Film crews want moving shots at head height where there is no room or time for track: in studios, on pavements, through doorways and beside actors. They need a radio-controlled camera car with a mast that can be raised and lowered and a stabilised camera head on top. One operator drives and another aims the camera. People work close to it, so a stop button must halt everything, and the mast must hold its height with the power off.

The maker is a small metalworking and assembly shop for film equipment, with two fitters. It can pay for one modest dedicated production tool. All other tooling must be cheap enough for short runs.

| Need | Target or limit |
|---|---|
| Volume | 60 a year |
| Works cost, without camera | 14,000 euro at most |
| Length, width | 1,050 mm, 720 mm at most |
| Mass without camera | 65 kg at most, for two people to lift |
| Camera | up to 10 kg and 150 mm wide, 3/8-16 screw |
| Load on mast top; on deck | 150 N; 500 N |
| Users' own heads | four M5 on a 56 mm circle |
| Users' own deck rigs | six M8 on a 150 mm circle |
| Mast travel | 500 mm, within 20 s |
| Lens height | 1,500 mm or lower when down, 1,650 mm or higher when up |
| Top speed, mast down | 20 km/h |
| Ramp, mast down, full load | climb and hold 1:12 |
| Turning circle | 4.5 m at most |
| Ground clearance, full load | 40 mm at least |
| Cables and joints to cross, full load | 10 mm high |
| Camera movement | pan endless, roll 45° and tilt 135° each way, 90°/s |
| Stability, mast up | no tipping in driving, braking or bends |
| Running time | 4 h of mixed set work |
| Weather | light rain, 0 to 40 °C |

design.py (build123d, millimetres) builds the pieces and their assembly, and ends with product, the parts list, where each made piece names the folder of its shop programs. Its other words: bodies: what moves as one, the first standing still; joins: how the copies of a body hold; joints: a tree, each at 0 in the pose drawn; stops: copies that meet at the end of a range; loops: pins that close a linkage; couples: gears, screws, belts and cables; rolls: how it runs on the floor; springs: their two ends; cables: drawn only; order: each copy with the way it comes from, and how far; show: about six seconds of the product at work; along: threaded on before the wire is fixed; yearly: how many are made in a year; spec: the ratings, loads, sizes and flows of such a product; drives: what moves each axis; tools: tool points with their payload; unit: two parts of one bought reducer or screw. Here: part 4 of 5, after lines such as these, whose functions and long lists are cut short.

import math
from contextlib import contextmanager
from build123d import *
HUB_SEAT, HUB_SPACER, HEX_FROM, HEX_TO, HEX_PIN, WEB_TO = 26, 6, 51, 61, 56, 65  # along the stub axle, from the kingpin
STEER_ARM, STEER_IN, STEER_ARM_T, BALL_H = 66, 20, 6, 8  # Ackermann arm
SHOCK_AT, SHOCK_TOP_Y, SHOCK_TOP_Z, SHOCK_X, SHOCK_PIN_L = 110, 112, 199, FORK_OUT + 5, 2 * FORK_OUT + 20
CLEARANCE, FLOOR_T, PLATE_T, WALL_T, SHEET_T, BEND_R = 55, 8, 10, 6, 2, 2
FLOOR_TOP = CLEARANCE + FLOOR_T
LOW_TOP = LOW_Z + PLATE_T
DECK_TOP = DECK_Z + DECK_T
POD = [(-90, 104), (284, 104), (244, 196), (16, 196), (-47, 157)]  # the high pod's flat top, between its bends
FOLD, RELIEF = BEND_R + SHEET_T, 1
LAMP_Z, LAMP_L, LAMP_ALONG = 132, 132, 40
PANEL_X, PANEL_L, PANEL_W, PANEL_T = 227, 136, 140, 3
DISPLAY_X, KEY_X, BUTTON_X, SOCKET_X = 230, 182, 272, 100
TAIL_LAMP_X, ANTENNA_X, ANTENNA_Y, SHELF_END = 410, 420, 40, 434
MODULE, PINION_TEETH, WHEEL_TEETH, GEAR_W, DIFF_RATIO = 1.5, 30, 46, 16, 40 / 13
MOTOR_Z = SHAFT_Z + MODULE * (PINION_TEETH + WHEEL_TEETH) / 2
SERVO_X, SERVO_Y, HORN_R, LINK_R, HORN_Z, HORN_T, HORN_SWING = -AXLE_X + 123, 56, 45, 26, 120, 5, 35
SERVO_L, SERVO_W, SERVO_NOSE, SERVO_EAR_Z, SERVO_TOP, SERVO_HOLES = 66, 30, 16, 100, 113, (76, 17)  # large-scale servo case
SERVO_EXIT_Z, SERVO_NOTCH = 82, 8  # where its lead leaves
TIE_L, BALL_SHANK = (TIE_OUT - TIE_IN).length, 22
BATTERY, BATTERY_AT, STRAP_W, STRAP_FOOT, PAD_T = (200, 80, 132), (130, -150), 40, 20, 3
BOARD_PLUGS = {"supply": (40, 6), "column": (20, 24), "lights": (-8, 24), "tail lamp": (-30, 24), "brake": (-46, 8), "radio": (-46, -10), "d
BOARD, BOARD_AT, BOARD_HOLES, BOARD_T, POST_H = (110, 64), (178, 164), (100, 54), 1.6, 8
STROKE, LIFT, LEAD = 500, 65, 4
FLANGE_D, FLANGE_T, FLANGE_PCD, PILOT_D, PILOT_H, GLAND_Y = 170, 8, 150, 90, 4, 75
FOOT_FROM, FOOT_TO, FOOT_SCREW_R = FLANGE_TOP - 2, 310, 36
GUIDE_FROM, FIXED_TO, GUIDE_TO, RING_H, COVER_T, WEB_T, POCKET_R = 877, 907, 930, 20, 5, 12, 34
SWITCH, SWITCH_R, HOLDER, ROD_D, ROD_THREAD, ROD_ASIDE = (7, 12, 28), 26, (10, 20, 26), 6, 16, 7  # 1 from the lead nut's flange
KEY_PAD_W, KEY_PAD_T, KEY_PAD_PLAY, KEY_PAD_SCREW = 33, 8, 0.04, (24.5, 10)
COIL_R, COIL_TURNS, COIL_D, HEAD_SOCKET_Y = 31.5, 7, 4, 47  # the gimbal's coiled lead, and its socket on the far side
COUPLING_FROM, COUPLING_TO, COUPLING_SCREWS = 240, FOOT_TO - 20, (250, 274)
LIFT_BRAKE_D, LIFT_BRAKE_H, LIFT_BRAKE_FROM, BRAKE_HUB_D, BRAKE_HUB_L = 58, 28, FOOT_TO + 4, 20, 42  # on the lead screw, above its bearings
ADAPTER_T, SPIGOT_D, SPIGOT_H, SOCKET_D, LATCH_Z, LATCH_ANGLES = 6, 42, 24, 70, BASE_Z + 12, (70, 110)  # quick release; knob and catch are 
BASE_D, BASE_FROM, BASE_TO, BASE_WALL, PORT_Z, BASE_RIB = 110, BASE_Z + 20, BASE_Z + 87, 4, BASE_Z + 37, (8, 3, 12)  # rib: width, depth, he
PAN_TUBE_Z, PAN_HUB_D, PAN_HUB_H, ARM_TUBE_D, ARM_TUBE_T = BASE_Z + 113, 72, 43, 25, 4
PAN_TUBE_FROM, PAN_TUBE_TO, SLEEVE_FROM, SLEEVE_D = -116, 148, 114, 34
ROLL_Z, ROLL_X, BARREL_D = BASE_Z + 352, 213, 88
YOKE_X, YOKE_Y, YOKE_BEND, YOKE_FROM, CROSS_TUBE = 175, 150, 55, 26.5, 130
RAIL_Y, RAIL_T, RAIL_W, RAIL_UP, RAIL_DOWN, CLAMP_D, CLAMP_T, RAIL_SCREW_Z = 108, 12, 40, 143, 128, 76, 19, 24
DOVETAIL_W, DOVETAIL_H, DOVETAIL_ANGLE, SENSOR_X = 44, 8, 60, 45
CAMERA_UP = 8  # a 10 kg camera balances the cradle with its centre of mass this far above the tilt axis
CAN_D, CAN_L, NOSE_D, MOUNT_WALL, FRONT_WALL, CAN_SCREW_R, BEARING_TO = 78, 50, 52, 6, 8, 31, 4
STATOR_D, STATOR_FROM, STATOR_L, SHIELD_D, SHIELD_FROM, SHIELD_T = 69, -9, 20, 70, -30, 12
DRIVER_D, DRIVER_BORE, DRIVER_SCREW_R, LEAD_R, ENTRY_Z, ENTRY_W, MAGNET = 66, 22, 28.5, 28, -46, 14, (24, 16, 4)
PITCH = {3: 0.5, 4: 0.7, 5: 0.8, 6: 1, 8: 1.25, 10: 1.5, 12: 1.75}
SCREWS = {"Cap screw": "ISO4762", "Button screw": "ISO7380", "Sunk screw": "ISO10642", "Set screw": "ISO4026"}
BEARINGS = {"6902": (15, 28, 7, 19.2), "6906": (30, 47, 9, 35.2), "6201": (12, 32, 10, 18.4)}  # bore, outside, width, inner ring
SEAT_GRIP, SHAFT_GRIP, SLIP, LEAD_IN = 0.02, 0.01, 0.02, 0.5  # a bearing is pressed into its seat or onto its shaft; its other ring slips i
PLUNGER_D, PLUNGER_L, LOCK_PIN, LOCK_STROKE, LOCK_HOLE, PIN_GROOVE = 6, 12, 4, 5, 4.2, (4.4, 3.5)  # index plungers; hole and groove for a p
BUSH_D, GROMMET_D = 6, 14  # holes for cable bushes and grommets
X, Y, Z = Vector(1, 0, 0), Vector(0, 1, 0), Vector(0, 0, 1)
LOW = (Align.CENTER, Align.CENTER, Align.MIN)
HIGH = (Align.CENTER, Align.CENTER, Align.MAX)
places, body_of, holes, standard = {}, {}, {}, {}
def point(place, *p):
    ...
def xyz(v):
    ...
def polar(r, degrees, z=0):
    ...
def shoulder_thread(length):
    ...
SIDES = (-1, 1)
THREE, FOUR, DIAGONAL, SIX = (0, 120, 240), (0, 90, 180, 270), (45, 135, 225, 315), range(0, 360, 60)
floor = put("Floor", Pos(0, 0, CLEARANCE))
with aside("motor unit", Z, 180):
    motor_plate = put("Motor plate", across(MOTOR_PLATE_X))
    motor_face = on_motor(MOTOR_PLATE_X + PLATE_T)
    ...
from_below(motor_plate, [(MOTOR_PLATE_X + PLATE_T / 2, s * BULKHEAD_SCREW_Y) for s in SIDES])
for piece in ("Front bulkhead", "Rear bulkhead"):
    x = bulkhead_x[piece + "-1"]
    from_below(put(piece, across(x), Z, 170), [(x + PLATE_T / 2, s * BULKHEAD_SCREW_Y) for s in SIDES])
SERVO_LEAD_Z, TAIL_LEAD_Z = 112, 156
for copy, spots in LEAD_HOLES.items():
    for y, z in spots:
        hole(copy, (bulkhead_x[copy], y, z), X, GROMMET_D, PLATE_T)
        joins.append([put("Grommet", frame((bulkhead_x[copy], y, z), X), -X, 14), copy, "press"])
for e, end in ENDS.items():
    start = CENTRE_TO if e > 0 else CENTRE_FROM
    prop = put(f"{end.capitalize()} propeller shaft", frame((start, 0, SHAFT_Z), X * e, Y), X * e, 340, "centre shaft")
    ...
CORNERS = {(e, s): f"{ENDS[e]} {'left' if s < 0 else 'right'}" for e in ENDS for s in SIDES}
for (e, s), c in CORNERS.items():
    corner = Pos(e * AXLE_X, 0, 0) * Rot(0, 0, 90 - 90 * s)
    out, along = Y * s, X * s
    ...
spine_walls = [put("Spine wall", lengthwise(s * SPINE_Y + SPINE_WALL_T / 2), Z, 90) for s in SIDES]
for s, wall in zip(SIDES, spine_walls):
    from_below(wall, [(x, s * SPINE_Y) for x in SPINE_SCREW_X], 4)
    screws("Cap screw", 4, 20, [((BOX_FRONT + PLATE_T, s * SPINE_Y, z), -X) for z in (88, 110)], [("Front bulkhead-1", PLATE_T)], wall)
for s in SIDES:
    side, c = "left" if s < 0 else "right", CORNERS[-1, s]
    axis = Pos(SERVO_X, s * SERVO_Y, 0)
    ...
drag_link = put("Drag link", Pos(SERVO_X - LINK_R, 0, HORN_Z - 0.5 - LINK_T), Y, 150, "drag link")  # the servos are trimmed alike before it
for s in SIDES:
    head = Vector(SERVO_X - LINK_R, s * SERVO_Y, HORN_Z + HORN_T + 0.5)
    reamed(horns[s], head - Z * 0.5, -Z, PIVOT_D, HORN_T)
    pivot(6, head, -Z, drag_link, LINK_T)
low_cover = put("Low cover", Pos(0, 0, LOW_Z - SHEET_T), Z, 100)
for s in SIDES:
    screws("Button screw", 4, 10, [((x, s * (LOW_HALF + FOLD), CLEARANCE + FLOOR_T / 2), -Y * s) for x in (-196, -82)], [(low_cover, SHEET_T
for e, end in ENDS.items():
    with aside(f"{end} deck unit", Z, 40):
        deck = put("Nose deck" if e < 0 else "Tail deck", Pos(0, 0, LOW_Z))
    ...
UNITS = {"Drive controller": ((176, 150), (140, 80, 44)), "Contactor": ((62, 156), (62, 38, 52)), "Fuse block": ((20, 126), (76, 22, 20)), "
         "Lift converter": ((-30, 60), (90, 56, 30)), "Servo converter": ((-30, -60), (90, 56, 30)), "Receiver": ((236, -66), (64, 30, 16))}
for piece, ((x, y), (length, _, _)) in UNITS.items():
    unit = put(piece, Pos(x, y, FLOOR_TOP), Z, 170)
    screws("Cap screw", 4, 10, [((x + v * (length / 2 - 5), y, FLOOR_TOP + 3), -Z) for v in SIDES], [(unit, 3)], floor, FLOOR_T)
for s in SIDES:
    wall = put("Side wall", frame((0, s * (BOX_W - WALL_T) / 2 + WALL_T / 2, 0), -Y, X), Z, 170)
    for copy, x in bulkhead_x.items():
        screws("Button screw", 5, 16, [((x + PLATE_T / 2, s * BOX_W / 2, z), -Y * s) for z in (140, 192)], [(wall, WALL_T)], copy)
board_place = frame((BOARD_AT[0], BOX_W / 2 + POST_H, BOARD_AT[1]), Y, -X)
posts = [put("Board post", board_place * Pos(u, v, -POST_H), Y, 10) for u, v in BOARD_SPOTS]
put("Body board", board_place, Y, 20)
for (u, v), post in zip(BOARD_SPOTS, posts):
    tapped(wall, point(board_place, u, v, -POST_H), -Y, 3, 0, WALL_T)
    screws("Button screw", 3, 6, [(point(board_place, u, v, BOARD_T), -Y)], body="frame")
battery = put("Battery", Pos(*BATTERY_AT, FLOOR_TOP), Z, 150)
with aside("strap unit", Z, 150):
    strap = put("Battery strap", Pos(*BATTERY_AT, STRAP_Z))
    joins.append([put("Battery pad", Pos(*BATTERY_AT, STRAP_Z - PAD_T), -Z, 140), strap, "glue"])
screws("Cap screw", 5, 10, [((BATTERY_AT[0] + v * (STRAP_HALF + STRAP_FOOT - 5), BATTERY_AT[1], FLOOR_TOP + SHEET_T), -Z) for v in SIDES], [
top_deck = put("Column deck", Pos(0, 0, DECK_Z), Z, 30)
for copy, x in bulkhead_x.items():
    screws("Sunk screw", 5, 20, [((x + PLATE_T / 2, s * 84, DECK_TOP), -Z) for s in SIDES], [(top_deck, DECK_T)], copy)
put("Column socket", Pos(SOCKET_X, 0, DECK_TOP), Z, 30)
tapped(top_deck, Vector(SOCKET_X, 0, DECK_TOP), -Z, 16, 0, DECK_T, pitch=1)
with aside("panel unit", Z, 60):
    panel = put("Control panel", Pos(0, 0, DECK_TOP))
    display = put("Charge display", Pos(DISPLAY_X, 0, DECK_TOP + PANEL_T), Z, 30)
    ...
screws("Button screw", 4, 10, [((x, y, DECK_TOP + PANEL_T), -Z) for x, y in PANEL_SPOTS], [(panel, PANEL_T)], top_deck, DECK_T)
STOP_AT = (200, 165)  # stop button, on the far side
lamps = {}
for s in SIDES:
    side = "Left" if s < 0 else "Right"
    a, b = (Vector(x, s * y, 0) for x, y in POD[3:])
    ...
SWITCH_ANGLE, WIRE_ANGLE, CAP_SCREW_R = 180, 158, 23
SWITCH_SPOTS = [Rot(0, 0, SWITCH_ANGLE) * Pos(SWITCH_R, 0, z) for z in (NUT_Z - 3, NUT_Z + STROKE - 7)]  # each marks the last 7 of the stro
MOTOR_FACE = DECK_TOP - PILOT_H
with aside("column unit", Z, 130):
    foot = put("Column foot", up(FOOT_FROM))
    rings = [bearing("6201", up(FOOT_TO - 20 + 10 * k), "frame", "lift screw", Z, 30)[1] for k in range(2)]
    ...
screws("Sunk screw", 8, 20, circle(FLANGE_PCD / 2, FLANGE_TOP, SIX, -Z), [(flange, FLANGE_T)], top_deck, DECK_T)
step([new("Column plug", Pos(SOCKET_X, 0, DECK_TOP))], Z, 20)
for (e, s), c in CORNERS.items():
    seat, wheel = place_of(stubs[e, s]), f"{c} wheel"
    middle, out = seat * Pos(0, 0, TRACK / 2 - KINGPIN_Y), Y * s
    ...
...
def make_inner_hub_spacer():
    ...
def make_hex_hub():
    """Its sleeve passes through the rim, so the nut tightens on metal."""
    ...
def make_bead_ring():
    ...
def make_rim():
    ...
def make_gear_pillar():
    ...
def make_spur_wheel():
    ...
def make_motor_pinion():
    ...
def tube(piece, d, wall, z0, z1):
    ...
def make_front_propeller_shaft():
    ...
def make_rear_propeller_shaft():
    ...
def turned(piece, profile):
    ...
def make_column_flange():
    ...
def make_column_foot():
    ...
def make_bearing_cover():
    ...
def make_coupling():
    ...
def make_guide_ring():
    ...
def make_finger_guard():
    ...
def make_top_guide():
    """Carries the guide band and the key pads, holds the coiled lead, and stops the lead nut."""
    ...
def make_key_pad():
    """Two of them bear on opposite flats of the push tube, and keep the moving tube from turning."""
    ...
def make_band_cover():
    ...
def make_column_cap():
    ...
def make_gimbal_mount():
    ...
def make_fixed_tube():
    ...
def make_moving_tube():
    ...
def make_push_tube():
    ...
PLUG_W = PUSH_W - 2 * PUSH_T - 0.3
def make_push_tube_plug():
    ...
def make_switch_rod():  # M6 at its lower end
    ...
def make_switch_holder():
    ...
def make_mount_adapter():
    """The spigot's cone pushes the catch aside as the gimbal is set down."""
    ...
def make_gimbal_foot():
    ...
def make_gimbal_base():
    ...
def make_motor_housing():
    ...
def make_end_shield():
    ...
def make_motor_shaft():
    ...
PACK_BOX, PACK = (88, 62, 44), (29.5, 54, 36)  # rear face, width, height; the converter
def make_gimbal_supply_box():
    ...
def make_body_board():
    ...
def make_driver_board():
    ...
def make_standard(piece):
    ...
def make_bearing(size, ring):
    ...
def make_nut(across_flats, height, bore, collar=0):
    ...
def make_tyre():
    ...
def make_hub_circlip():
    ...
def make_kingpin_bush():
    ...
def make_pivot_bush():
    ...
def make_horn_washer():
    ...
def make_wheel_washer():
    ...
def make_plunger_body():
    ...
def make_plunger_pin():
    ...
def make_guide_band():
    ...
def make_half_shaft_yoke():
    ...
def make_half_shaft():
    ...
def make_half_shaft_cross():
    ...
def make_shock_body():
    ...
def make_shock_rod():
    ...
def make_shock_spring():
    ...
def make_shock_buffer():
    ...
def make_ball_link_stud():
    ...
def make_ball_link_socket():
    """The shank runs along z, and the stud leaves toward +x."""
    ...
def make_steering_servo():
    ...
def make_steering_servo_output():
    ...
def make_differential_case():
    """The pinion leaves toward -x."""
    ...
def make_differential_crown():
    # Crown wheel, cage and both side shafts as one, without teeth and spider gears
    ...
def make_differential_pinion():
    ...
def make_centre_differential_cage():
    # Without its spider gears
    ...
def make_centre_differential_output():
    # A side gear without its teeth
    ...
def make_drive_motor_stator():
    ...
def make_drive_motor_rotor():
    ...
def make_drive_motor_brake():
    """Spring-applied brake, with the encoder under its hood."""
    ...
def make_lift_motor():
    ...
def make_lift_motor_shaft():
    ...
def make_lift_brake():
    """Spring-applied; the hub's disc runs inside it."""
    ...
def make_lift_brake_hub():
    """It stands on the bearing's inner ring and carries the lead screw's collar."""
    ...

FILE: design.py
def make_lead_screw():
    # Tr16x4, drawn plain
    end, flat, collar = COUPLING_SCREWS[1] - 12 - FOOT_TO, COUPLING_SCREWS[1] - FOOT_TO, BRAKE_HUB_L
    with BuildPart() as part:
        turn([(0, end), (6 + SHAFT_GRIP / 2, end, 0.5), (6 + SHAFT_GRIP / 2, collar), (9, collar), (9, collar + 6), (8, collar + 6), (8, FIXED_TO - FOOT_TO, 1), (0, FIXED_TO - FOOT_TO)])
        block(5, 7, -6, 6, flat - 4, flat + 4, CUT)
        drill("Lead screw")
    return part.part


def make_lead_nut():
    with BuildPart() as part:
        rod(50, -10, 0)
        Box(PLUG_W, PLUG_W, 30, align=LOW)
        rod(16.1, -10, 30, mode=CUT)
        drill("Lead nut")
    return part.part


def make_limit_switch():
    with BuildPart() as part:
        block(0, SWITCH[0], -SWITCH[1] / 2, SWITCH[1] / 2, 6 - SWITCH[2], 6)
        block(0, 2.5, -SWITCH[1], SWITCH[1], 6 - SWITCH[2], -10, CUT)
        drill("Limit switch")
    return part.part


def make_column_gland():
    with BuildPart() as part:
        turn([(3.25, -8), (6, -8), (6, 5.5), (8.35, 5.5), (8.35, 17), (6, 22), (3.25, 22)])
        hexagon(15, 0, 3.5)
        rod(6.5, 0, 4, mode=CUT)
    return part.part


def make_cable_bush():
    return tube("", BUSH_D - 0.05, 0.6, 0, 3.8)


def make_grommet():
    return turned("", [(5, -1.5), (9, -1.5, 0.5), (9, 0), (GROMMET_D / 2 + 0.02, 0), (GROMMET_D / 2 + 0.02, PLATE_T, 0.5), (5, PLATE_T)])


def make_long_cable_bush():
    return tube("", BUSH_D - 0.05, 0.6, 0, SHIELD_T - 0.5)


def make_column_socket():
    return turned("", [(0, -16), (8, -16), (8, 0), (10, 0), (10, 3), (7.5, 3), (7.5, 10), (0, 10)])


def make_column_plug():
    return turned("", [(7.5, 4), (9, 4), (9, 16), (7, 18), (7, 26), (4, 34), (0, 34), (0, 10), (7.5, 10)])


def make_head_socket():
    return turned("", [(0, -8), (4, -8), (4, 0), (5.5, 0), (5.5, 2.5), (4, 2.5), (4, 9), (0, 9)])


def make_head_plug():
    return turned("", [(4, 3.5), (5.5, 3.5), (5.5, 12), (4.5, 13), (4.5, 22), (3, 28), (0, 28), (0, 9), (4, 9)])


def make_unit(piece):
    """A closed electric unit with a screw lug at each end."""
    length, width, height = UNITS[piece][1]
    with BuildPart() as part:
        Box(length - 20, width, height, align=LOW)
        chamfer(part.faces().sort_by(Axis.Z)[-1].edges(), 2)
        Box(length, min(width, 40) - 6, 3, align=LOW)
        drill(piece)
    return part.part


def make_battery():
    with BuildPart() as part:
        Box(*BATTERY, align=LOW)
        fillet(part.edges().filter_by(Axis.X), 5)
    return part.part


def make_board_post():
    with BuildPart() as part:
        hexagon(5.5, 0, POST_H)
        rod(3, -5, 0)
        rod(3, 2, POST_H, mode=CUT)
    return part.part


def make_light_bar():
    with BuildPart() as part:
        with BuildSketch():
            SlotOverall(LAMP_L, 20)
        extrude(amount=10)
        chamfer(part.faces().sort_by(Axis.Z)[-1].edges(), 2)
        drill("Light bar")
    return part.part


def make_tail_lamp():
    return turned("", [(0, -9), (5, -9), (5, 0), (14, 0), (14, 60, 6), (0, 60)])


def make_antenna():
    return turned("", [(0, -9), (3, -9), (3, 0), (6, 0), (6, 26), (4.5, 30), (3, 142, 1), (0, 142)])


def make_charge_display():
    with BuildPart() as part:
        Box(DISPLAY_CUTOUT[0] + 18, DISPLAY_CUTOUT[1] + 4, 3, align=LOW)
        Box(DISPLAY_CUTOUT[0] - 1, DISPLAY_CUTOUT[1] - 1, 16, align=HIGH)
        drill("Charge display")
    return part.part


def panel_part(height, top_d):
    """For a 16 mm panel hole."""
    return turned("", [(0, -26), (8, -26), (8, 0), (10, 0), (10, 2.5, 0.8), (top_d / 2, 2.5), (top_d / 2, height, 0.8), (0, height)])


def make_stop_button():
    """For a 22 mm panel hole."""
    return turned("", [(0, -36), (11, -36), (11, 0), (14.5, 0), (14.5, 7), (9, 7), (9, 13), (18, 13), (18, 22, 4), (0, 22)])


def make_gimbal_stator():
    return turned("", [(21.5, 0), (STATOR_D / 2, 0), (STATOR_D / 2, STATOR_L), (21.5, STATOR_L)])


def make_gimbal_rotor():
    length, bore = BEARING_TO - BEARINGS["6906"][2] - SHIELD_FROM, BEARINGS["6906"][0] / 2 + SLIP
    return turned("", [(bore, 0), (17, 0), (17, 4), (21, 4), (21, length - 7), (17, length - 7), (17, length), (bore, length)])


def make_encoder_magnet():
    outside, bore, thick = MAGNET
    return tube("", outside, (outside - bore) / 2 - SLIP, 0, thick)

def make_slip_ring_barrel():
    return turned("", [(3.03, 0), (6.25, 0), (6.25, 18), (0, 18), (0, 12), (4.55, 12), (4.55, 8), (3.03, 8)])


def make_slip_ring_stem():
    return turned("", [(0, -6), (2.4, -6, 0.3), (2.4, -2), (3, -2), (3, 8.1), (4.5, 8.1), (4.5, 11.9), (0, 11.9)])


def make_gimbal_converter():
    with BuildPart() as part:
        block(PACK_BOX[0] - 3 - PACK[0], PACK_BOX[0] - 3, -PACK[1] / 2, PACK[1] / 2, -PACK[2] / 2, PACK[2] / 2)
    return part.part


def make_gimbal_screen():
    with BuildPart() as part:
        Box(88, 34, 5, align=LOW)
        chamfer(part.faces().sort_by(Axis.Z)[-1].edges(), 2)
    return part.part


def make_inertial_sensor():
    with BuildPart() as part:
        Box(36, 56, 30, align=HIGH)
        chamfer(part.faces().sort_by(Axis.Z)[0].edges(), 3)
        drill("Inertial sensor")
    return part.part


def make_power_port():
    return turned("", [(0, -9), (4.5, -9), (4.5, 0), (7, 0), (7, 2.5, 0.6), (3.5, 2.5), (3.5, -2), (0, -2)])


def make_gimbal_button():
    return turned("", [(0, -9), (5, -9), (5, 0), (7, 0), (7, 2, 0.6), (4.5, 2), (4.5, 3.5, 0.5), (0, 3.5)])

# ==== Product

AL, AL7, SHEET, STEEL, NYLON, ACETAL = "aluminium 6061-T6", "aluminium 7075-T6", "aluminium 5052-H32", "alloy steel 42CrMo4", "PA12", "acetal (POM)"
BLACK, GRAPHITE, RED, POWDER, DARK = "#1b1c1f anodised aluminium", "#2c2d30 anodised aluminium", "#d42a3c anodised aluminium", "#1b1c1f paint", "#2c2d30 plastic"
MADE = {
    (AL, BLACK): ["Floor", "Front bulkhead", "Rear bulkhead", "Motor plate", "Gear plate", "Side wall", "Spine wall", "Outer axle plate", "Inner axle plate", "Nose deck", "Servo hatch", "Tail deck", "Tower cap",
                  "Bumper bracket", "Bumper", "Column deck", "Control panel", "Servo block", "Column flange", "Column foot", "Column cap", "Gimbal mount", "Fixed tube", "Moving tube"],
    (AL, "aluminium"): ["Hub spacer", "Push tube", "Push tube plug", "Bearing cover", "Top guide", "Switch holder", "End shield", "Cross tube", "Gear pillar"],
    (AL, GRAPHITE): ["Mount adapter", "Lock block", "Clamp jaw", "Gimbal foot", "Gimbal base", "Motor housing", "Pan hub", "Roll hub", "Pan tube", "Rail clamp", "Cradle rail", "Cradle bar", "Camera shoe", "Camera plate"],
    (AL, RED): ["Bead ring"],
    (AL7, BLACK): ["Shock tower", "Lower wishbone", "Upper wishbone", "Hub carrier", "Rear upright", "Knuckle", "Servo horn", "Drag link", "Hex hub"],
    (AL7, "aluminium"): ["Motor shaft"],
    (SHEET, POWDER): ["Left pod", "Right pod", "Low cover", "Battery strap"],
    (STEEL, "blackened steel"): ["Stub axle", "Inner hub spacer", "Spur wheel", "Motor pinion", "Coupling"],
    ("structural steel S355", "blackened steel"): ["Front propeller shaft", "Rear propeller shaft"],
    ("stainless steel 304", "stainless steel"): ["Tie rod", "Switch rod"],
    (ACETAL, "black plastic"): ["Guide ring", "Key pad", "Band cover"],
    ("PA6-GF30", "black plastic"): ["Rim"],
    ("aluminium A356", "#2c2d30 paint"): ["Pan arm", "Yoke arm"],
    (NYLON, DARK): ["Motor lid", "Pan motor lid", "Gimbal supply box"],
    ("rubber EPDM", "black rubber"): ["Bumper strip"],
    ("foam", "black foam"): ["Battery pad", "Finger guard"],
    ("FR4", "green plastic"): ["Body board", "Driver board"],
}


def thread(male, d, pitch, z0, z1):
    return {"male": male, "d": d, "pitch": pitch, "from": [0, 0, z0], "to": [0, 0, z1]}


def unit(name, grams, finish="black plastic", material="steel", *threads):
    return {"bought": name, "grams": grams, "finish": finish, "material": material, **({"threads": list(threads)} if threads else {})}


DRIVE_MOTOR = "brushless servo motor, 80 flange with four M6, 48 V 800 W 3000 rpm, with spring-applied 2.4 N m brake, Hall sensors and encoder"
DIFFERENTIAL = "bevel differential gearbox 40:13, 1/5 scale, sealed, with its bearings"
CENTRE_DIFFERENTIAL = "limited-slip centre differential, 1/5 scale, oil-filled, with gear flange and ball-ended outputs"
HALF_SHAFT = "telescopic drive shaft with two universal joints 20, bores 10"
SHOCK = "oil-filled coil-over shock absorber, 21 stroke, with bump rubber, spring 20 N/mm, free length 84.5"
SERVO = "large-scale steering servo 7.4 V 55 kg cm, metal gears, 15-tooth spline, programmable centre and travel"
BALL_LINK = "angle ball joint M5"
LIFT_MOTOR = "DC motor 52 mm, 24 V 60 W 4500 rpm, with 10:1 planetary gear head and Hall counter"
LIFT_BRAKE = "spring-applied brake 24 V 0.5 N m, 58 x 28, with friction disc on a long hub of bore 12"
LEAD_SCREW = "lead screw Tr16x4 with machined end and square bronze flange nut"
TORQUE_MOTOR = "frameless torque motor 69 x 20, 14.8 V, 0.8 N m"
SLIP_RING = "capsule slip ring 12.5 mm, 8 ways 2 A"
THIN_BEARING = "ball bearing 6906-2Z, 30 x 47 x 9, static rating 5 kN"
PLUNGER = "sprung index plunger M6 with rest position, pin 4, stroke 5"
BOUGHT = {
    "Drive motor stator": unit(DRIVE_MOTOR, 2300, BLACK), "Drive motor rotor": unit(DRIVE_MOTOR, 800, "steel"), "Drive motor brake": unit(DRIVE_MOTOR, 650, GRAPHITE),
    "Differential case": unit(DIFFERENTIAL, 560, BLACK, "aluminium"), "Differential crown": unit(DIFFERENTIAL, 400, "steel"), "Differential pinion": unit(DIFFERENTIAL, 70, "steel"),
    "Centre differential cage": unit(CENTRE_DIFFERENTIAL, 260, "blackened steel"), "Centre differential output": unit(CENTRE_DIFFERENTIAL, 48, "steel"),
    "Half shaft": unit(HALF_SHAFT, 115, "blackened steel"), "Half shaft yoke": unit(HALF_SHAFT, 28, "blackened steel"), "Half shaft cross": unit(HALF_SHAFT, 6, "steel"),
    "Shock body": unit(SHOCK, 55, BLACK, "aluminium"), "Shock rod": unit(SHOCK, 35, "blackened steel"), "Shock spring": unit(SHOCK, 52, BLACK, "spring steel"), "Shock buffer": unit(SHOCK, 3, "black rubber", "rubber"),
    "Steering servo": unit(SERVO, 190, material="aluminium"), "Steering servo output": unit(SERVO, 10, "steel"),
    "Ball link socket": unit(BALL_LINK, 9, "zinc steel", "steel", thread(False, 5, 0.8, BALL_SHANK, BALL_SHANK - 13)), "Ball link stud": unit(BALL_LINK, 5, "zinc steel", "steel", thread(True, 5, 0.8, BALL_H, BALL_H + 10)),
    "Jam nut": {"bought": "ISO4035 M5"}, "Rod nut": {"bought": "ISO4035 M6"}, "Pivot nut": {"bought": "ISO7040 M5"}, "Wheel nut": {"bought": "ISO7040 M12", "finish": "#6e1820 paint"},
    "Hub circlip": {**unit("circlip DIN 472 28 x 1.2", 2, "blackened steel", "spring steel"), "flexible": True},
    "Kingpin bush": unit("flanged sintered bronze bush 6 x 8 x 8", 2, "bronze", "bronze"), "Pivot bush": unit("sintered bronze bush 6 x 8 x 10", 1.5, "bronze", "bronze"),
    "Horn washer": unit("wide washer 4.3 x 12 x 1", 0.8, "zinc steel"), "Wheel washer": {"bought": "ISO7089 M12", "finish": "blackened steel"},
    "Plunger body": unit(PLUNGER, 3, "stainless steel", "steel", thread(True, PLUNGER_D, PITCH[PLUNGER_D], 0, PLUNGER_L)), "Plunger pin": unit(PLUNGER, 4, "stainless steel"),
    "Guide band": unit("PTFE guide strip 15 x 2.5, cut to length", 40, "#6b5a45 plastic", "PTFE"),
    "Hub cap": unit("ribbed push-in plug for a 30 bore", 2, DARK, "LDPE"), "Tube cap": unit("ribbed end plug for tube 25 x 4", 7, DARK, "LDPE"),
    "Tyre": unit("1/5 scale road tyre 166 x 86 with firm foam insert", 480, "black rubber", "rubber"),
    "Lift motor": unit(LIFT_MOTOR, 1100, BLACK), "Lift motor shaft": unit(LIFT_MOTOR, 50, "steel"),
    "Lift brake": unit(LIFT_BRAKE, 400, BLACK), "Lift brake hub": unit(LIFT_BRAKE, 85, "steel"),
    "Lead screw": unit(LEAD_SCREW, 770, "steel"), "Lead nut": unit(LEAD_SCREW, 300, "bronze", "bronze"),
    "Limit switch": unit("flat inductive proximity switch 28 x 12 x 7, 24 V, range 4 mm, normally closed", 8, material="plastic"),
    "Cable bush": unit("rubber cable bush 6 x 4", 0.1, "black rubber", "rubber"), "Long cable bush": unit("rubber cable bush 6 x 12", 0.2, "black rubber", "rubber"),
    "Grommet": unit("push-in rubber grommet for a 14 hole, 10 long", 1, "black rubber", "rubber"),
    "Column gland": {"bought": "GLAND M12", "finish": "black plastic"},
    "Column socket": unit("panel socket GX16, 10 poles 5 A", 14, "chrome", "brass", thread(True, 16, 1, 0, -16), thread(True, 15, 1, 3, 10)),
    "Column plug": unit("locking plug GX16, 10 poles 5 A", 16, BLACK, "brass", thread(False, 15, 1, 4, 10)),
    "Head socket": unit("panel socket M8, 3 poles, 60 V 4 A", 5, "chrome", "brass", thread(True, 8, 1, 0, -8), thread(True, 8, 1, 2.5, 9)),
    "Head plug": unit("locking plug M8, 3 poles, 60 V 4 A", 6, "black plastic", "brass", thread(False, 8, 1, 3.5, 9)),
    "Battery": unit("lithium-ion battery 48 V 10 Ah 480 Wh with protection board and thermistor", 3400, "#23406e plastic", "plastic"),
    "Drive controller": unit("brushless drive controller 48 V, limited to 20 A driving and braking, with ramp, speed output and precharge", 750, "aluminium", "aluminium"),
    "Contactor": unit("DC contactor 48 V 50 A, coil 48 V, with auxiliary contact", 190, material="plastic"), "Fuse block": unit("fuse block with 58 V blade fuses of 10 A, 3 A and 2 A", 35, material="plastic"),
    "Battery fuse block": unit("fuse block with 58 V blade fuses of 40 A and 5 A, and a blocking diode", 35, material="plastic"),
    "Lift converter": unit("DC-DC converter 48 V to 24 V 8 A", 260, "aluminium", "aluminium"), "Servo converter": unit("DC-DC converter 48 V to 7.4 V 15 A", 260, "aluminium", "aluminium"),
    "Receiver": unit("radio receiver 2.4 GHz, 12 channels, 7.4 V", 25, material="plastic"),
    "Board post": unit("brass spacer M3 x 8, male and female", 2, "brass", "brass", thread(True, 3, 0.5, 0, -5), thread(False, 3, 0.5, POST_H, 2)),
    "Light bar": unit("LED light bar 24 V 3 W", 30, "white plastic", "plastic"), "Tail lamp": unit("LED tail beacon 24 V 2 W", 35, "white plastic", "plastic", thread(True, 10, 1.5, 0, -9)),
    "Antenna": unit("whip antenna 2.4 GHz with stud", 14, "black plastic", "plastic", thread(True, 6, 1, 0, -9)),
    "Charge display": unit("battery charge display 48 V", 22, material="plastic"),
    "Key switch": unit("key switch 16 mm, 48 V 2 A", 25, GRAPHITE, "zinc", thread(True, 16, 1, 0, -26)), "Charge socket": unit("charging socket 16 mm with cap, 58 V 5 A", 18, "black plastic", "brass", thread(True, 16, 1, 0, -26)),
    "Panel button": unit("latching push button 16 mm, 48 V 2 A", 14, GRAPHITE, "aluminium", thread(True, 16, 1, 0, -26)), "Panel nut": unit("panel nut M16 x 1", 3, "brass", "brass", thread(False, 16, 1, 0, 3)),
    "Stop button": unit("emergency stop button 22 mm, normally closed, 48 V 5 A", 45, "red plastic", "plastic", thread(True, 22, 1.5, 0, -36)), "Stop button nut": unit("panel nut M22 x 1.5", 4, "black plastic", "plastic", thread(False, 22, 1.5, 0, 6)),
    "Gimbal stator": unit(TORQUE_MOTOR, 165, "copper"), "Gimbal rotor": unit(TORQUE_MOTOR, 70, "steel"), "Encoder magnet": unit("ring magnet 24 x 16 x 4, diametric", 8, "steel"),
    "Slip ring barrel": unit(SLIP_RING, 5, material="plastic"), "Slip ring stem": unit(SLIP_RING, 2, "brass", "brass"),
    "Gimbal converter": unit("DC-DC converter 48 V to 14.8 V 6 A, with current limit", 90, "aluminium", "aluminium"),
    "Gimbal screen": unit("status screen with radio link module, 14.8 V", 25, material="plastic"), "Inertial sensor": unit("inertial sensor and gimbal controller unit, 14.8 V", 60, DARK, "plastic"),
    "Power port": unit("push-pull panel socket M9, 4 poles", 6, "chrome", "brass", thread(True, 9, 0.5, 0, -9)), "Gimbal button": unit("latching push button 10 mm, 24 V 5 A", 5, GRAPHITE, "aluminium", thread(True, 10, 0.75, 0, -9)),
    "Bearing 6906 inner ring": unit(THIN_BEARING, 16, "steel"), "Bearing 6906 outer ring": unit(THIN_BEARING, 32, "steel"),
    **{f"Bearing {size} {ring} ring": {"bought": f"BEARING {size}"} for size in ("6902", "6201") for ring in ("inner", "outer")},
}
for piece, (kind, d, length) in standard.items():
    if kind == "Shoulder screw":
        BOUGHT[piece] = unit(f"shoulder screw {d} x {length}, M5 with locking patch", round(4 + 0.22 * length), "zinc steel" if length == SHOCK_PIN_L else "blackened steel", "steel", thread(True, 5, 0.8, -length, -length - shoulder_thread(length)))
    elif kind == "Knob":
        BOUGHT[piece] = unit(f"fluted knob 20 with stud M{d} x {length}", round(10 + 0.15 * length), DARK, "aluminium", thread(True, d, PITCH[d], 0, -length))
    elif kind == "Thumb wheel":
        BOUGHT[piece] = unit(f"flat fluted knob {RAIL_W} with stud M{d} x {length}", 26, DARK, "aluminium", thread(True, d, PITCH[d], 0, -length))
    elif kind == "Dog screw":
        BOUGHT[piece] = unit(f"dog-point set screw M{d} x {length}, DIN 915", 2, "blackened steel", "steel", thread(True, d, PITCH[d], 0, 3 - length))
    elif kind == "Spring pin":
        BOUGHT[piece] = unit(f"slotted spring pin {d} x {length}, heavy, DIN 1481", round(0.004 * d * d * length, 1), "blackened steel", "spring steel")
    else:
        BOUGHT[piece] = {"bought": f"{SCREWS[kind]} M{d}x{length}", "finish": "blackened steel"}
pieces = {piece: {"folder": piece.lower().replace(" ", "_"), "material": material, "finish": finish} for (material, finish), names in MADE.items() for piece in names} | BOUGHT
for piece, entry in pieces.items():
    if taps := [h for h in holes.get(piece, []) if "tap" in h]:
        entry["threads"] = [{"male": False, "d": h["tap"], "pitch": h.get("pitch", PITCH.get(h["tap"])), "from": h["at"], "to": xyz(Vector(h["at"]) + Vector(h["along"]) * h["tap_depth"])} for h in taps]
pieces["Stub axle"]["threads"] = [thread(True, 12, 1.75, HEX_TO + 2, STUB_END)]
pieces["Switch rod"]["threads"] = [thread(True, ROD_D, PITCH[ROD_D], 0, ROD_THREAD)]
pieces["Tie rod"]["threads"] = [thread(True, 5, 0.8, 0, 20), thread(True, 5, 0.8, TIE_ROD_L - 20, TIE_ROD_L)]

bodies = {"frame": []}
for copy, body in body_of.items():
    bodies.setdefault(body, []).append(copy)

# Supply: the 48 V battery (20 A running) feeds the contactor through a 40 A fuse beside it; the contactor's coil is in series with a 2 A fuse, the key switch and the stop button.
#   The charge socket reaches the battery through a 5 A fuse and a blocking diode, so its pins are dead.
#   48 V after the contactor: drive controller (motor phases; Hall and encoder lead); through a 10 A fuse both converters and the charge display; through a 3 A fuse the gimbal.
#   24 V 8 A from the lift converter: body board (7 A fuse), which drives the lift motor with 3.5 A at most and reads its Hall counter and both limit switches (column lead),
#     releases the drive motor's brake and, while the lift motor runs, the lift screw's, and switches the two light bars and the tail lamp by the two panel buttons.
#     Of the column lead's ten poles, lift motor and gimbal take two each; 24 V, 0 V, counter, both switches and the lift screw's brake take the others.
#     Both brakes' coils are fed through the contactor's auxiliary contact, so they close even while the rolling motor holds the bus up; the board reads that contact and drops drive and lift.
#   7.4 V 15 A from the servo converter: both servos and the receiver.
#   The receiver commands only the body board, which commands the drive controller and the servos, and knows the column's height and the car's speed.
#     Raised, with a 10 kg camera, the car would tip at 0.48 g lengthwise and 0.41 g sideways. The controller's 20 A give 0.24 g and the brake 0.2 g, at any height.
#     The board ramps the throttle, lowers the top speed from 20 to 8 km/h as the column rises, and limits the steering so that a bend gives 0.2 g at most.
#     Until the lower limit switch has been seen, the column counts as raised. The servos' signal runs to their converter, and from there in their own leads.
#   14.8 V 6 A from the gimbal's converter, whose 48 V come through column lead, coiled lead and head lead, so the stop button cuts the gimbal too. Through its button:
#     pan board, both ports, slip ring (three ways a pole), roll board, both tilt boards and the inertial sensor, on one CAN bus with 240 ohms on each driver board.
#     Each driver board measures its stator's current, keeps it to 2 A (5 A for all four), and reads its encoder magnet; the screen carries the gimbal's radio link.
# A lead with several cores is drawn as one cable, without its plugs, splices and ties
cables = []


def cable(d, colour, *points, body="frame"):
    """points: places along the way; a body's name holds for those after it."""
    way = []
    for p in points:
        if isinstance(p, str):
            body = p
        else:
            way.append((body, Vector(p)))
    runs = [(b[1] - a[1]).normalized() for a, b in zip(way, way[1:])]
    headings = [runs[0], *((a + b).normalized() for a, b in zip(runs, runs[1:])), runs[-1]]
    cables.append({"d": d, "finish": f"{colour} rubber", "through": [[on, xyz(p), xyz(h)] for (on, p), h in zip(way, headings)]})


def lead(name, lift=0):
    """At a plug of the body board."""
    return point(board_place, *BOARD_PLUGS[name], BOARD_T + lift)


def on_unit(piece, dx=0, dy=0, lift=0):
    (x, y), (_, _, height) = UNITS[piece]
    return Vector(x + dx, y + dy, FLOOR_TOP + height + lift)


def rising(piece, dx, dy, lift):
    return on_unit(piece, dx, dy), on_unit(piece, dx, dy, lift)


PACK_FRONT, UNDER_PANEL = BATTERY_AT[0] - BATTERY[0] / 2, DECK_TOP + PANEL_T - 26
cable(5, "red", (PACK_FRONT, -120, 170), (4, -120, 164), *rising("Battery fuse block", 13, 0, 45)[::-1])
cable(5, "red", *rising("Battery fuse block", -12, 0, 45), (-40, -106, 160), (-42, -76, 170), (-48, 0, 170), (-36, 84, 160), (0, 118, 160), (42, 138, 156), *rising("Contactor", -10, -8, 22)[::-1])
cable(3, "red", *rising("Fuse block", 12, 0, 44), (38, 134, 140), *rising("Contactor", -16, -12, 14)[::-1])
cable(3, "red", *rising("Fuse block", -18, 0, 50), (20, 100, 170), (48, 72, 177), (84, 68, 177), (112, 44, 198), (SOCKET_X + 5, 6, 213))
cable(5, "red", *rising("Contactor", 10, 8, 20), (98, 168, 152), *rising("Drive controller", -50, 22, 24)[::-1])
cable(5, "black", (PACK_FRONT, -120, 182), (0, -120, 182), (-38, -80, 182), (-48, 0, 182), (-30, 88, 182), (20, 150, 182), (100, 182, 176), *rising("Drive controller", -38, 32, 35)[::-1])
cable(8, "black", (176, 110, 98), (176, 92, 98), (176, 66, 112), (176, 58, 140), (176, 40, 166))
cable(4, "grey", (205, 110, 98), (205, 92, 98), (220, 66, 112), (240, 56, 140), (244, 38, MOTOR_Z))
cable(3, "red", *rising("Contactor", -10, 10, 25), (30, 150, 150), *rising("Fuse block", 2, 5, 40)[::-1])
cable(3, "red", *rising("Fuse block", -8, -4, 30), (2, 100, 132), *rising("Lift converter", 15, 10, 22)[::-1])
cable(3, "black", *rising("Drive controller", -44, 10, 30), (96, 174, 164), (20, 156, 168), (-14, 100, 150), *rising("Lift converter", 6, 4, 30)[::-1])
cable(2, "black", *rising("Contactor", 16, 0, 14), (100, 156, 140), *rising("Drive controller", -52, 4, 16)[::-1])
cable(4, "black", *rising("Lift converter", -22, -15, 20), (-58, 0, 135), *rising("Servo converter", -22, 15, 20)[::-1])
cable(4, "black", *rising("Lift converter", 26, 18, 20), (30, 100, 135), (90, 128, 170), lead("supply", 24), lead("supply"))
cable(5, "black", lead("column"), lead("column", 22), (100, 128, 192), (40, 100, 184), (50, 62, 184), (84, 60, 184), (106, 36, 203), (SOCKET_X + 8, 4, 213))
cable(3, "black", lead("brake"), lead("brake", 18), (246, 120, 128), (250, 98, 112), (236, 62, 116), (226, 52, 146), (226, 38, MOTOR_Z))
cable(3, "grey", lead("radio"), lead("radio", 18), (256, 122, 126), (257, 96, 100), (262, 40, 84), (258, -30, 84), (250, -52, 96), *rising("Receiver", 8, 0, 12)[::-1])
cable(3, "grey", lead("drive"), lead("drive", 16), (218, 140, 138), *rising("Drive controller", 46, -6, 12)[::-1])
cable(2, "grey", lead("drive"), lead("drive", 14), (226, 124, 130), (230, 100, 112), (228, 70, 88), (226, 0, 84), (216, -34, 88), (190, -50, 98), (84, -54, 104), (30, -54, 114), *rising("Servo converter", 16, 8, 14)[::-1])
cable(3, "black", lead("stop"), lead("stop", 18), (150, 140, 142), (100, 144, 148), *rising("Contactor", 2, -12, 18)[::-1])
cable(3, "black", *rising("Servo converter", 24, 0, 16), (30, -60, 122), (84, -60, 108), (190, -66, 104), *rising("Receiver", -17, 0, 12)[::-1])
for s in SIDES:
    feed = ((-56, -60, 106), on_unit("Servo converter", -14, 0)) if s < 0 else ((-72, 40, 116), (-70, -10, 122), (-48, -46, 112), on_unit("Servo converter", -8, 8))
    cable(4, "black", (SERVO_X + SERVO_L - SERVO_NOSE - 0.2, s * SERVO_Y, SERVO_EXIT_Z), (-155, s * SERVO_Y, SERVO_EXIT_Z), (-112, s * SERVO_Y, SERVO_LEAD_Z), (-86, s * SERVO_Y, SERVO_LEAD_Z), *feed)
    cross = ((-16, -100, 146), (-44, -50, 150), (-44, 50, 150), (0, 104, 170)) if s < 0 else ((30, 170, 140),)
    cable(3, "black", lamps[s].position, point(lamps[s], 0, 0, -22), *cross, (90, 142, 186), lead("lights", 26), lead("lights"))
    cable(2, "black", (ANTENNA_X - 6, s * ANTENNA_Y, LOW_TOP + 8), (400, s * 30, LOW_TOP + 10), (378, s * 9, TAIL_LEAD_Z + 3), (310, s * 3, TAIL_LEAD_Z), (284, s * 3, TAIL_LEAD_Z), (278, s * 3, TAIL_LEAD_Z), (264, -44, 140), *rising("Receiver", 17, s * 6, 25)[::-1])
cable(3, "black", (TAIL_LAMP_X - 14, 0, TAIL_LEAD_Z), (310, 0, TAIL_LEAD_Z), (280, 0, TAIL_LEAD_Z), (266, 30, 146), (254, 80, 118), (250, 104, 118), (244, 128, 140), lead("tail lamp", 20), lead("tail lamp"))
cable(3, "red", *rising("Fuse block", 22, 5, 30), (40, 100, 150), (54, 62, 172), (84, 56, 172), (130, 52, 200), (150, 20, 207), (160, -20, 208), (KEY_X - 8, -36, 209))
cable(3, "red", (KEY_X + 8, -36, 208), (200, -20, 205), (204, 30, 205), (204, 70, 180), (190, 84, 130), (190, 100, 118), (190, 130, 120), (196, 146, 140), (STOP_AT[0], 150, 158), (STOP_AT[0], POD[2][1] + FOLD - 36, STOP_AT[1]))
cable(3, "red", (STOP_AT[0] - 6, POD[2][1] + FOLD - 36, STOP_AT[1]), (186, 152, 165), (120, 152, 165), *rising("Contactor", 10, -8, 26)[::-1])
cable(4, "red", (KEY_X - 8, 36, 209), (150, 30, 206), (120, -30, 204), (96, -60, 180), (70, -62, 172), (30, -84, 158), (-10, -108, 134), *rising("Battery fuse block", 2, 7, 22)[::-1])
cable(3, "black", *rising("Battery fuse block", 4, -7, 30), (-4, -128, 150), (PACK_FRONT, -124, 156))
for v, colour, end in ((-2, "red", ((170, 124, 121), (100, 122, 124), *rising("Fuse block", 22, -5, 24)[::-1])), (2, "black", (on_unit("Drive controller", 38, -14),))):
    cable(2, colour, (DISPLAY_X + v, 0, DECK_TOP + PANEL_T - 16), (DISPLAY_X + v, 6, 206), (232 + v, 50, 200), (214 + v, 78, 150), (212 + v, 96, 118), (212 + v, 116, 120), *end)
for s in SIDES:
    cable(2, "grey", (BUTTON_X, s * 36, UNDER_PANEL), (BUTTON_X, s * 36 + 6, 190), (270, 64, 160), (244, 84, 120), (240, 102, 116), (236, 126, 128), lead("buttons", 16), lead("buttons"))
cable(6, "black", (SOCKET_X, 0, DECK_TOP + 34), (SOCKET_X - 1, 2, 285), (86, 26, 326), (48, 62, 340), (10, GLAND_Y + 2, 316), (0, GLAND_Y, 270), (0, GLAND_Y, 230), (0, GLAND_Y, 222), (0, 58, 198), (0, 26, 192))
wire = lambda z, r=FOOT_SCREW_R: polar(r, WIRE_ANGLE, z)
for spot in SWITCH_SPOTS:
    cable(3, "black", point(spot, 5, -2, 6 - SWITCH[2]), point(spot, 6, -5, -SWITCH[2]), wire(spot.position.Z - 42), wire(spot.position.Z - 54), wire(FOOT_TO + 6), wire(MOTOR_FACE - 6), wire(200, 34), wire(190, 26))
cable(2, "black", polar(LIFT_BRAKE_D / 2, WIRE_ANGLE, FOOT_TO + 24), polar(34.5, WIRE_ANGLE, FOOT_TO + 21), wire(FOOT_TO + 14), wire(FOOT_TO + 6), wire(MOTOR_FACE - 6), wire(200, 34), wire(190, 26))
COIL_FROM, COIL_TO = GUIDE_FROM + WEB_T + KEY_PAD_T + 6, GUIDE_TO + LIFT
coil_angles = range(135, 360 * COIL_TURNS + 46, 45)
coil = [polar(COIL_R, a, COIL_FROM + (COIL_TO - COIL_D / 2 - COIL_FROM) * k / (len(coil_angles) - 1)) for k, a in enumerate(coil_angles)]
cable(COIL_D, "black", (0, 26, 194), (0, 34, 204), (0, FOOT_SCREW_R, MOTOR_FACE - 4), (0, FOOT_SCREW_R, FOOT_TO + 6), *((0, COIL_R - 1, GUIDE_FROM + z) for z in (-10, WEB_T - 4, WEB_T + 2)), *coil[:len(coil) // 2],
      "lift", *coil[len(coil) // 2:], (8, HEAD_SOCKET_Y - 9, COIL_TO + 3), point(head_sockets[0], 0, 0, -8))
cable(4, "black", point(head_sockets[0], 0, 0, 28), (0, HEAD_SOCKET_Y + 3, LATCH_Z - 8), (0, 68, LATCH_Z), (0, 98, LATCH_Z), (0, 111, (LATCH_Z + PORT_Z) / 2), (0, 98, PORT_Z), point(head_sockets[1], 0, 0, 28), body="lift")
at_board = lambda face, x, y: point(face, x, y, SHIELD_FROM - SHIELD_T - BOARD_T)
for face, body in ((pan_face, "lift"), (roll_face, "gimbal pan"), *((face, "gimbal roll") for face in tilt_faces.values())):
    for k, (a, colour) in enumerate(zip(THREE, ("red", "yellow", "blue"))):
        u, v, _ = polar(1, a) - X * LEAD_R
        cable(1.2, colour, point(face, u, v, STATOR_FROM - STATOR_L), point(face, u, v, -36), point(face, u, v, -44), point(face, u + 3, v + 3, -47.5), at_board(face, -18 - 2 * k, 8), body=body)
PACK_FACE = PACK_BOX[0] - 3 - PACK[0]
cable(3, "black", point(head_sockets[1], 0, 0, -8), polar(43, 76, PORT_Z + 10), polar(43, 50, INLET_Z), polar(43, 22, INLET_Z), (49, 0.5, INLET_Z), (PACK_FACE, 0, INLET_Z), body="lift")
cable(2, "red", (PACK_FACE, 1.1, OUTLET_Z), (49, 1.1, OUTLET_Z), *(polar(42, a, PORT_Z + 2) for a in range(25, 160, 32)), polar(46, 174, PORT_Z), body="lift")
cable(2, "black", (PACK_FACE, -1.1, OUTLET_Z), (49, -1.1, OUTLET_Z), point(pan_face, 41, 1, ENTRY_Z), point(pan_face, 33, 1, ENTRY_Z), at_board(pan_face, 22, -5), body="lift")
cable(2, "red", polar(46, 186, PORT_Z), polar(42, 225, PORT_Z + 8), polar(44, 270, PORT_Z + 8), polar(42, 315, PORT_Z + 8), polar(47, 345, PORT_Z + 1), point(pan_face, 41, -1.5, ENTRY_Z), point(pan_face, 33, -1.5, ENTRY_Z), at_board(pan_face, 25, -5), body="lift")
for a in PORTS:
    cable(1.5, "grey", polar(46, a, PORT_Z), *(polar(42.5, b, PORT_Z - 1) for b in range(a + 8, 350, 22)), point(pan_face, 40, -4, ENTRY_Z), point(pan_face, 33, -4, ENTRY_Z), at_board(pan_face, 25, -5), body="lift")
cable(1.5, "black", at_board(pan_face, 25, 5), point(pan_face, 16, 4, -49), point(pan_face, 3, 0, -49.3), body="lift")


def through_notch(face, y):
    """From the hollow of an arm, over the end shield, to the driver board's plug."""
    return [*(point(face, x, y, z) for x, z in ((44, -30), (38, -37), (36.6, -43), (32, ENTRY_Z - 0.3))), at_board(face, 25, -5)]


in_arm = lambda x, y, z: (x, y, PAN_TUBE_Z + z)
cable(3, "black", point(pan_face, 0, 0, -30), point(pan_face, 0, 0, 17), in_arm(14, 0, 0), in_arm(SLEEVE_FROM, -5.5, 0), in_arm(PAN_TUBE_TO, -5.5, 0), in_arm(182, -2, 16), in_arm(204, -2, 64), in_arm(228, -2, 130), in_arm(232, -2, 172),
      *through_notch(roll_face, 2), body="gimbal pan")
cable(2, "grey", screen_place.position, point(screen_place, 0, 0, -14), in_arm(224, 4, 130), in_arm(231, 2, 172), *through_notch(roll_face, -2), body="gimbal pan")
for s, face in tilt_faces.items():
    cable(2, "black", at_board(roll_face, 25, 5), point(roll_face, 16, 2, -49.05), point(roll_face, 6, 0, -49.05), point(roll_face, 0, -s * 1.5, -42), "gimbal roll", *(point(roll_face, 0, -s * 1.5, z) for z in (-34, 18, 26)),
          *((YOKE_X + 5.5, s * y, ROLL_Z) for y in (10, 30, CROSS_TUBE / 2)), (YOKE_X, s * 95, ROLL_Z), (YOKE_X - 16, s * (YOKE_Y - 16), ROLL_Z), (YOKE_X - YOKE_BEND, s * YOKE_Y, ROLL_Z), (24, s * YOKE_Y, ROLL_Z),
          *through_notch(face, 0), body="gimbal pan")
face = tilt_faces[1]
cable(2, "black", at_board(face, 25, 5), point(face, 16, 2, -49.05), point(face, 6, 0, -49.05), point(face, 0, 0, -42), "gimbal tilt", point(face, 0, 0, -34), point(face, 0, 0, 12),
      *(point(cradle, *p) for p in ((0, RAIL_Y - 10, 0), (8, RAIL_Y - 18, 0), (24, RAIL_Y - 18, -4), (26, RAIL_Y - 14, -50), (42, RAIL_Y - 20, -72), (38, 76, -102), (SENSOR_X, 52, -122), (SENSOR_X, 28, -120))), body="gimbal roll")

GEARING, CAMERA_AT = WHEEL_TEETH / PINION_TEETH, xyz(point(cradle, 0, 0, CAMERA_UP))
LEVEL = {f"{c} lower arm": 0 for c in CORNERS.values()}  # the springs at ride height


def copies(piece, shape):
    return [place * shape for place in places[piece]]


if __name__ == "__main__":
    assembly = Compound(children=[
        *copies("Floor", make_floor()),  # Floor
        *copies("Motor plate", make_motor_plate()),  # Motor plate
        *copies("Drive motor stator", make_drive_motor_stator()),  # Drive motor stator
        *copies("Drive motor rotor", make_drive_motor_rotor()),  # Drive motor rotor
        *copies("Drive motor brake", make_drive_motor_brake()),  # Drive motor brake
        *copies("Cap screw M6x20", make_standard("Cap screw M6x20")),  # Cap screw M6x20
        *copies("Motor pinion", make_motor_pinion()),  # Motor pinion
        *copies("Set screw M5x6", make_standard("Set screw M5x6")),  # Set screw M5x6
        *copies("Centre differential cage", make_centre_differential_cage()),  # Centre differential cage
        *copies("Centre differential output", make_centre_differential_output()),  # Centre differential output

        *copies("Spur wheel", make_spur_wheel()),  # Spur wheel
        *copies("Cap screw M4x12", make_standard("Cap screw M4x12")),  # Cap screw M4x12
        *copies("Bearing 6902 outer ring", make_bearing("6902", "outer")),  # Bearing 6902 outer ring
        *copies("Bearing 6902 inner ring", make_bearing("6902", "inner")),  # Bearing 6902 inner ring
        *copies("Gear pillar", make_gear_pillar()),  # Gear pillar
        *copies("Gear plate", make_gear_plate()),  # Gear plate
        *copies("Cap screw M5x55", make_standard("Cap screw M5x55")),  # Cap screw M5x55
        *copies("Sunk screw M5x20", make_standard("Sunk screw M5x20")),  # Sunk screw M5x20
        *copies("Front bulkhead", make_front_bulkhead()),  # Front bulkhead
        *copies("Rear bulkhead", make_rear_bulkhead()),  # Rear bulkhead
        *copies("Grommet", make_grommet()),  # Grommet
        *copies("Front propeller shaft", make_front_propeller_shaft()),  # Front propeller shaft
        *copies("Spring pin 4x18", make_standard("Spring pin 4x18")),  # Spring pin 4x18
        *copies("Outer axle plate", make_outer_axle_plate()),  # Outer axle plate
        *copies("Bumper bracket", make_bumper_bracket()),  # Bumper bracket
        *copies("Differential case", make_differential_case()),  # Differential case
        *copies("Differential crown", make_differential_crown()),  # Differential crown
        *copies("Differential pinion", make_differential_pinion()),  # Differential pinion
        *copies("Inner axle plate", make_inner_axle_plate()),  # Inner axle plate
        *copies("Sunk screw M5x16", make_standard("Sunk screw M5x16")),  # Sunk screw M5x16
        *copies("Rear propeller shaft", make_rear_propeller_shaft()),  # Rear propeller shaft
        *copies("Lower wishbone", make_lower_wishbone()),  # Lower wishbone
        *copies("Pivot bush", make_pivot_bush()),  # Pivot bush
        *copies("Shoulder screw 6x90", make_standard("Shoulder screw 6x90")),  # Shoulder screw 6x90
        *copies("Half shaft yoke", make_half_shaft_yoke()),  # Half shaft yoke
        *copies("Half shaft cross", make_half_shaft_cross()),  # Half shaft cross
        *copies("Half shaft", make_half_shaft()),  # Half shaft
        *copies("Stub axle", make_stub_axle()),  # Stub axle
        *copies("Spring pin 3x20", make_standard("Spring pin 3x20")),  # Spring pin 3x20
        *copies("Upper wishbone", make_upper_wishbone()),  # Upper wishbone
        *copies("Hub carrier", make_hub_carrier()),  # Hub carrier
        *copies("Kingpin bush", make_kingpin_bush()),  # Kingpin bush
        *copies("Shoulder screw 6x40", make_standard("Shoulder screw 6x40")),  # Shoulder screw 6x40
        *copies("Knuckle", make_knuckle()),  # Knuckle
        *copies("Hub spacer", make_hub_spacer()),  # Hub spacer
        *copies("Inner hub spacer", make_inner_hub_spacer()),  # Inner hub spacer
        *copies("Hub circlip", make_hub_circlip()),  # Hub circlip
        *copies("Shoulder screw 6x14", make_standard("Shoulder screw 6x14")),  # Shoulder screw 6x14
        *copies("Hex hub", make_hex_hub()),  # Hex hub
        *copies("Spring pin 4x22", make_standard("Spring pin 4x22")),  # Spring pin 4x22
        *copies("Rear upright", make_rear_upright()),  # Rear upright
        *copies("Spine wall", make_spine_wall()),  # Spine wall
        *copies("Sunk screw M4x20", make_standard("Sunk screw M4x20")),  # Sunk screw M4x20
        *copies("Cap screw M4x20", make_standard("Cap screw M4x20")),  # Cap screw M4x20
        *copies("Servo block", make_servo_block()),  # Servo block
        *copies("Steering servo", make_steering_servo()),  # Steering servo
        *copies("Steering servo output", make_steering_servo_output()),  # Steering servo output
        *copies("Cap screw M4x50", make_standard("Cap screw M4x50")),  # Cap screw M4x50
        *copies("Tie rod", make_tie_rod()),  # Tie rod
        *copies("Jam nut", make_nut(8, 2.5, 5)),  # Jam nut
        *copies("Ball link socket", make_ball_link_socket()),  # Ball link socket
        *copies("Ball link stud", make_ball_link_stud()),  # Ball link stud
        *copies("Servo horn", make_servo_horn()),  # Servo horn
        *copies("Horn washer", make_horn_washer()),  # Horn washer
        *copies("Button screw M4x8", make_standard("Button screw M4x8")),  # Button screw M4x8
        *copies("Drag link", make_drag_link()),  # Drag link
        *copies("Shoulder screw 6x6", make_standard("Shoulder screw 6x6")),  # Shoulder screw 6x6
        *copies("Low cover", make_low_cover()),  # Low cover
        *copies("Button screw M4x10", make_standard("Button screw M4x10")),  # Button screw M4x10
        *copies("Nose deck", make_nose_deck()),  # Nose deck
        *copies("Shock tower", make_shock_tower()),  # Shock tower
        *copies("Tower cap", make_tower_cap()),  # Tower cap
        *copies("Sunk screw M4x16", make_standard("Sunk screw M4x16")),  # Sunk screw M4x16
        *copies("Button screw M5x20", make_standard("Button screw M5x20")),  # Button screw M5x20
        *copies("Servo hatch", make_servo_hatch()),  # Servo hatch
        *copies("Shock body", make_shock_body()),  # Shock body
        *copies("Shock rod", make_shock_rod()),  # Shock rod
        *copies("Shock spring", make_shock_spring()),  # Shock spring
        *copies("Shock buffer", make_shock_buffer()),  # Shock buffer
        *copies("Shoulder screw 6x70", make_standard("Shoulder screw 6x70")),  # Shoulder screw 6x70
        *copies("Pivot nut", make_nut(8, 4.7, 5, 1.5)),  # Pivot nut
        *copies("Bumper", make_bumper()),  # Bumper
        *copies("Sunk screw M5x35", make_standard("Sunk screw M5x35")),  # Sunk screw M5x35
        *copies("Bumper strip", make_bumper_strip()),  # Bumper strip
        *copies("Tail deck", make_tail_deck()),  # Tail deck
        *copies("Tail lamp", make_tail_lamp()),  # Tail lamp
        *copies("Antenna", make_antenna()),  # Antenna
        *copies("Drive controller", make_unit("Drive controller")),  # Drive controller
        *copies("Cap screw M4x10", make_standard("Cap screw M4x10")),  # Cap screw M4x10
        *copies("Contactor", make_unit("Contactor")),  # Contactor
        *copies("Fuse block", make_unit("Fuse block")),  # Fuse block
        *copies("Battery fuse block", make_unit("Battery fuse block")),  # Battery fuse block
        *copies("Lift converter", make_unit("Lift converter")),  # Lift converter
        *copies("Servo converter", make_unit("Servo converter")),  # Servo converter
        *copies("Receiver", make_unit("Receiver")),  # Receiver
        *copies("Side wall", make_side_wall()),  # Side wall
        *copies("Button screw M5x16", make_standard("Button screw M5x16")),  # Button screw M5x16
        *copies("Board post", make_board_post()),  # Board post
        *copies("Body board", make_body_board()),  # Body board
        *copies("Button screw M3x6", make_standard("Button screw M3x6")),  # Button screw M3x6
        *copies("Battery", make_battery()),  # Battery
        *copies("Battery strap", make_battery_strap()),  # Battery strap
        *copies("Battery pad", make_battery_pad()),  # Battery pad
        *copies("Cap screw M5x10", make_standard("Cap screw M5x10")),  # Cap screw M5x10
        *copies("Column deck", make_column_deck()),  # Column deck
        *copies("Column socket", make_column_socket()),  # Column socket
        *copies("Control panel", make_control_panel()),  # Control panel
        *copies("Charge display", make_charge_display()),  # Charge display
        *copies("Key switch", panel_part(9, 12)),  # Key switch
        *copies("Panel nut", make_nut(19, 3, 16)),  # Panel nut
        *copies("Charge socket", panel_part(7, 17)),  # Charge socket
        *copies("Panel button", panel_part(5, 13)),  # Panel button
        *copies("Left pod", make_left_pod()),  # Left pod
        *copies("Cable bush", make_cable_bush()),  # Cable bush
        *copies("Light bar", make_light_bar()),  # Light bar
        *copies("Button screw M3x8", make_standard("Button screw M3x8")),  # Button screw M3x8
        *copies("Right pod", make_right_pod()),  # Right pod
        *copies("Stop button", make_stop_button()),  # Stop button
        *copies("Stop button nut", make_nut(28, 6, 22)),  # Stop button nut
        *copies("Column foot", make_column_foot()),  # Column foot
        *copies("Bearing 6201 outer ring", make_bearing("6201", "outer")),  # Bearing 6201 outer ring
        *copies("Bearing 6201 inner ring", make_bearing("6201", "inner")),  # Bearing 6201 inner ring
        *copies("Bearing cover", make_bearing_cover()),  # Bearing cover
        *copies("Lift brake", make_lift_brake()),  # Lift brake
        *copies("Lift brake hub", make_lift_brake_hub()),  # Lift brake hub
        *copies("Cap screw M4x40", make_standard("Cap screw M4x40")),  # Cap screw M4x40
        *copies("Lead screw", make_lead_screw()),  # Lead screw
        *copies("Lead nut", make_lead_nut()),  # Lead nut
        *copies("Coupling", make_coupling()),  # Coupling
        *copies("Column flange", make_column_flange()),  # Column flange
        *copies("Lift motor", make_lift_motor()),  # Lift motor
        *copies("Lift motor shaft", make_lift_motor_shaft()),  # Lift motor shaft
        *copies("Column gland", make_column_gland()),  # Column gland
        *copies("Sunk screw M6x25", make_standard("Sunk screw M6x25")),  # Sunk screw M6x25
        *copies("Switch rod", make_switch_rod()),  # Switch rod
        *copies("Rod nut", make_nut(10, 3, ROD_D)),  # Rod nut
        *copies("Switch holder", make_switch_holder()),  # Switch holder
        *copies("Limit switch", make_limit_switch()),  # Limit switch
        *copies("Button screw M3x10", make_standard("Button screw M3x10")),  # Button screw M3x10
        *copies("Set screw M4x4", make_standard("Set screw M4x4")),  # Set screw M4x4
        *copies("Push tube", make_push_tube()),  # Push tube
        *copies("Push tube plug", make_push_tube_plug()),  # Push tube plug
        *copies("Fixed tube", make_fixed_tube()),  # Fixed tube
        *copies("Sunk screw M4x12", make_standard("Sunk screw M4x12")),  # Sunk screw M4x12
        *copies("Finger guard", make_finger_guard()),  # Finger guard
        *copies("Guide ring", make_guide_ring()),  # Guide ring
        *copies("Top guide", make_top_guide()),  # Top guide
        *copies("Button screw M4x12", make_standard("Button screw M4x12")),  # Button screw M4x12
        *copies("Key pad", make_key_pad()),  # Key pad
        *copies("Guide band", make_guide_band()),  # Guide band
        *copies("Band cover", make_band_cover()),  # Band cover
        *copies("Moving tube", make_moving_tube()),  # Moving tube
        *copies("Column cap", make_column_cap()),  # Column cap
        *copies("Gimbal mount", make_gimbal_mount()),  # Gimbal mount
        *copies("Head socket", make_head_socket()),  # Head socket
        *copies("Cap screw M8x55", make_standard("Cap screw M8x55")),  # Cap screw M8x55
        *copies("Sunk screw M8x20", make_standard("Sunk screw M8x20")),  # Sunk screw M8x20
        *copies("Column plug", make_column_plug()),  # Column plug
        *copies("Rim", make_rim()),  # Rim
        *copies("Tyre", make_tyre()),  # Tyre
        *copies("Bead ring", make_bead_ring()),  # Bead ring
        *copies("Sunk screw M3x10", make_standard("Sunk screw M3x10")),  # Sunk screw M3x10
        *copies("Wheel washer", make_wheel_washer()),  # Wheel washer
        *copies("Wheel nut", make_nut(18, 10.8, 12, 3.6)),  # Wheel nut
        *copies("Mount adapter", make_mount_adapter()),  # Mount adapter
        *copies("Gimbal foot", make_gimbal_foot()),  # Gimbal foot
        *copies("Knob M5x32", make_standard("Knob M5x32")),  # Knob M5x32
        *copies("Plunger pin", make_plunger_pin()),  # Plunger pin
        *copies("Plunger body", make_plunger_body()),  # Plunger body
        *copies("Gimbal base", make_gimbal_base()),  # Gimbal base
        *copies("Power port", make_power_port()),  # Power port
        *copies("Gimbal button", make_gimbal_button()),  # Gimbal button
        *copies("Gimbal supply box", make_gimbal_supply_box()),  # Gimbal supply box
        *copies("Gimbal converter", make_gimbal_converter()),  # Gimbal converter
        *copies("Motor housing", make_motor_housing()),  # Motor housing
        *copies("Motor shaft", make_motor_shaft()),  # Motor shaft
        *copies("Bearing 6906 outer ring", make_bearing("6906", "outer")),  # Bearing 6906 outer ring
        *copies("Bearing 6906 inner ring", make_bearing("6906", "inner")),  # Bearing 6906 inner ring
        *copies("Gimbal stator", make_gimbal_stator()),  # Gimbal stator
        *copies("Gimbal rotor", make_gimbal_rotor()),  # Gimbal rotor
        *copies("End shield", make_end_shield()),  # End shield
        *copies("Long cable bush", make_long_cable_bush()),  # Long cable bush
        *copies("Driver board", make_driver_board()),  # Driver board
        *copies("Encoder magnet", make_encoder_magnet()),  # Encoder magnet
        *copies("Slip ring barrel", make_slip_ring_barrel()),  # Slip ring barrel
        *copies("Slip ring stem", make_slip_ring_stem()),  # Slip ring stem
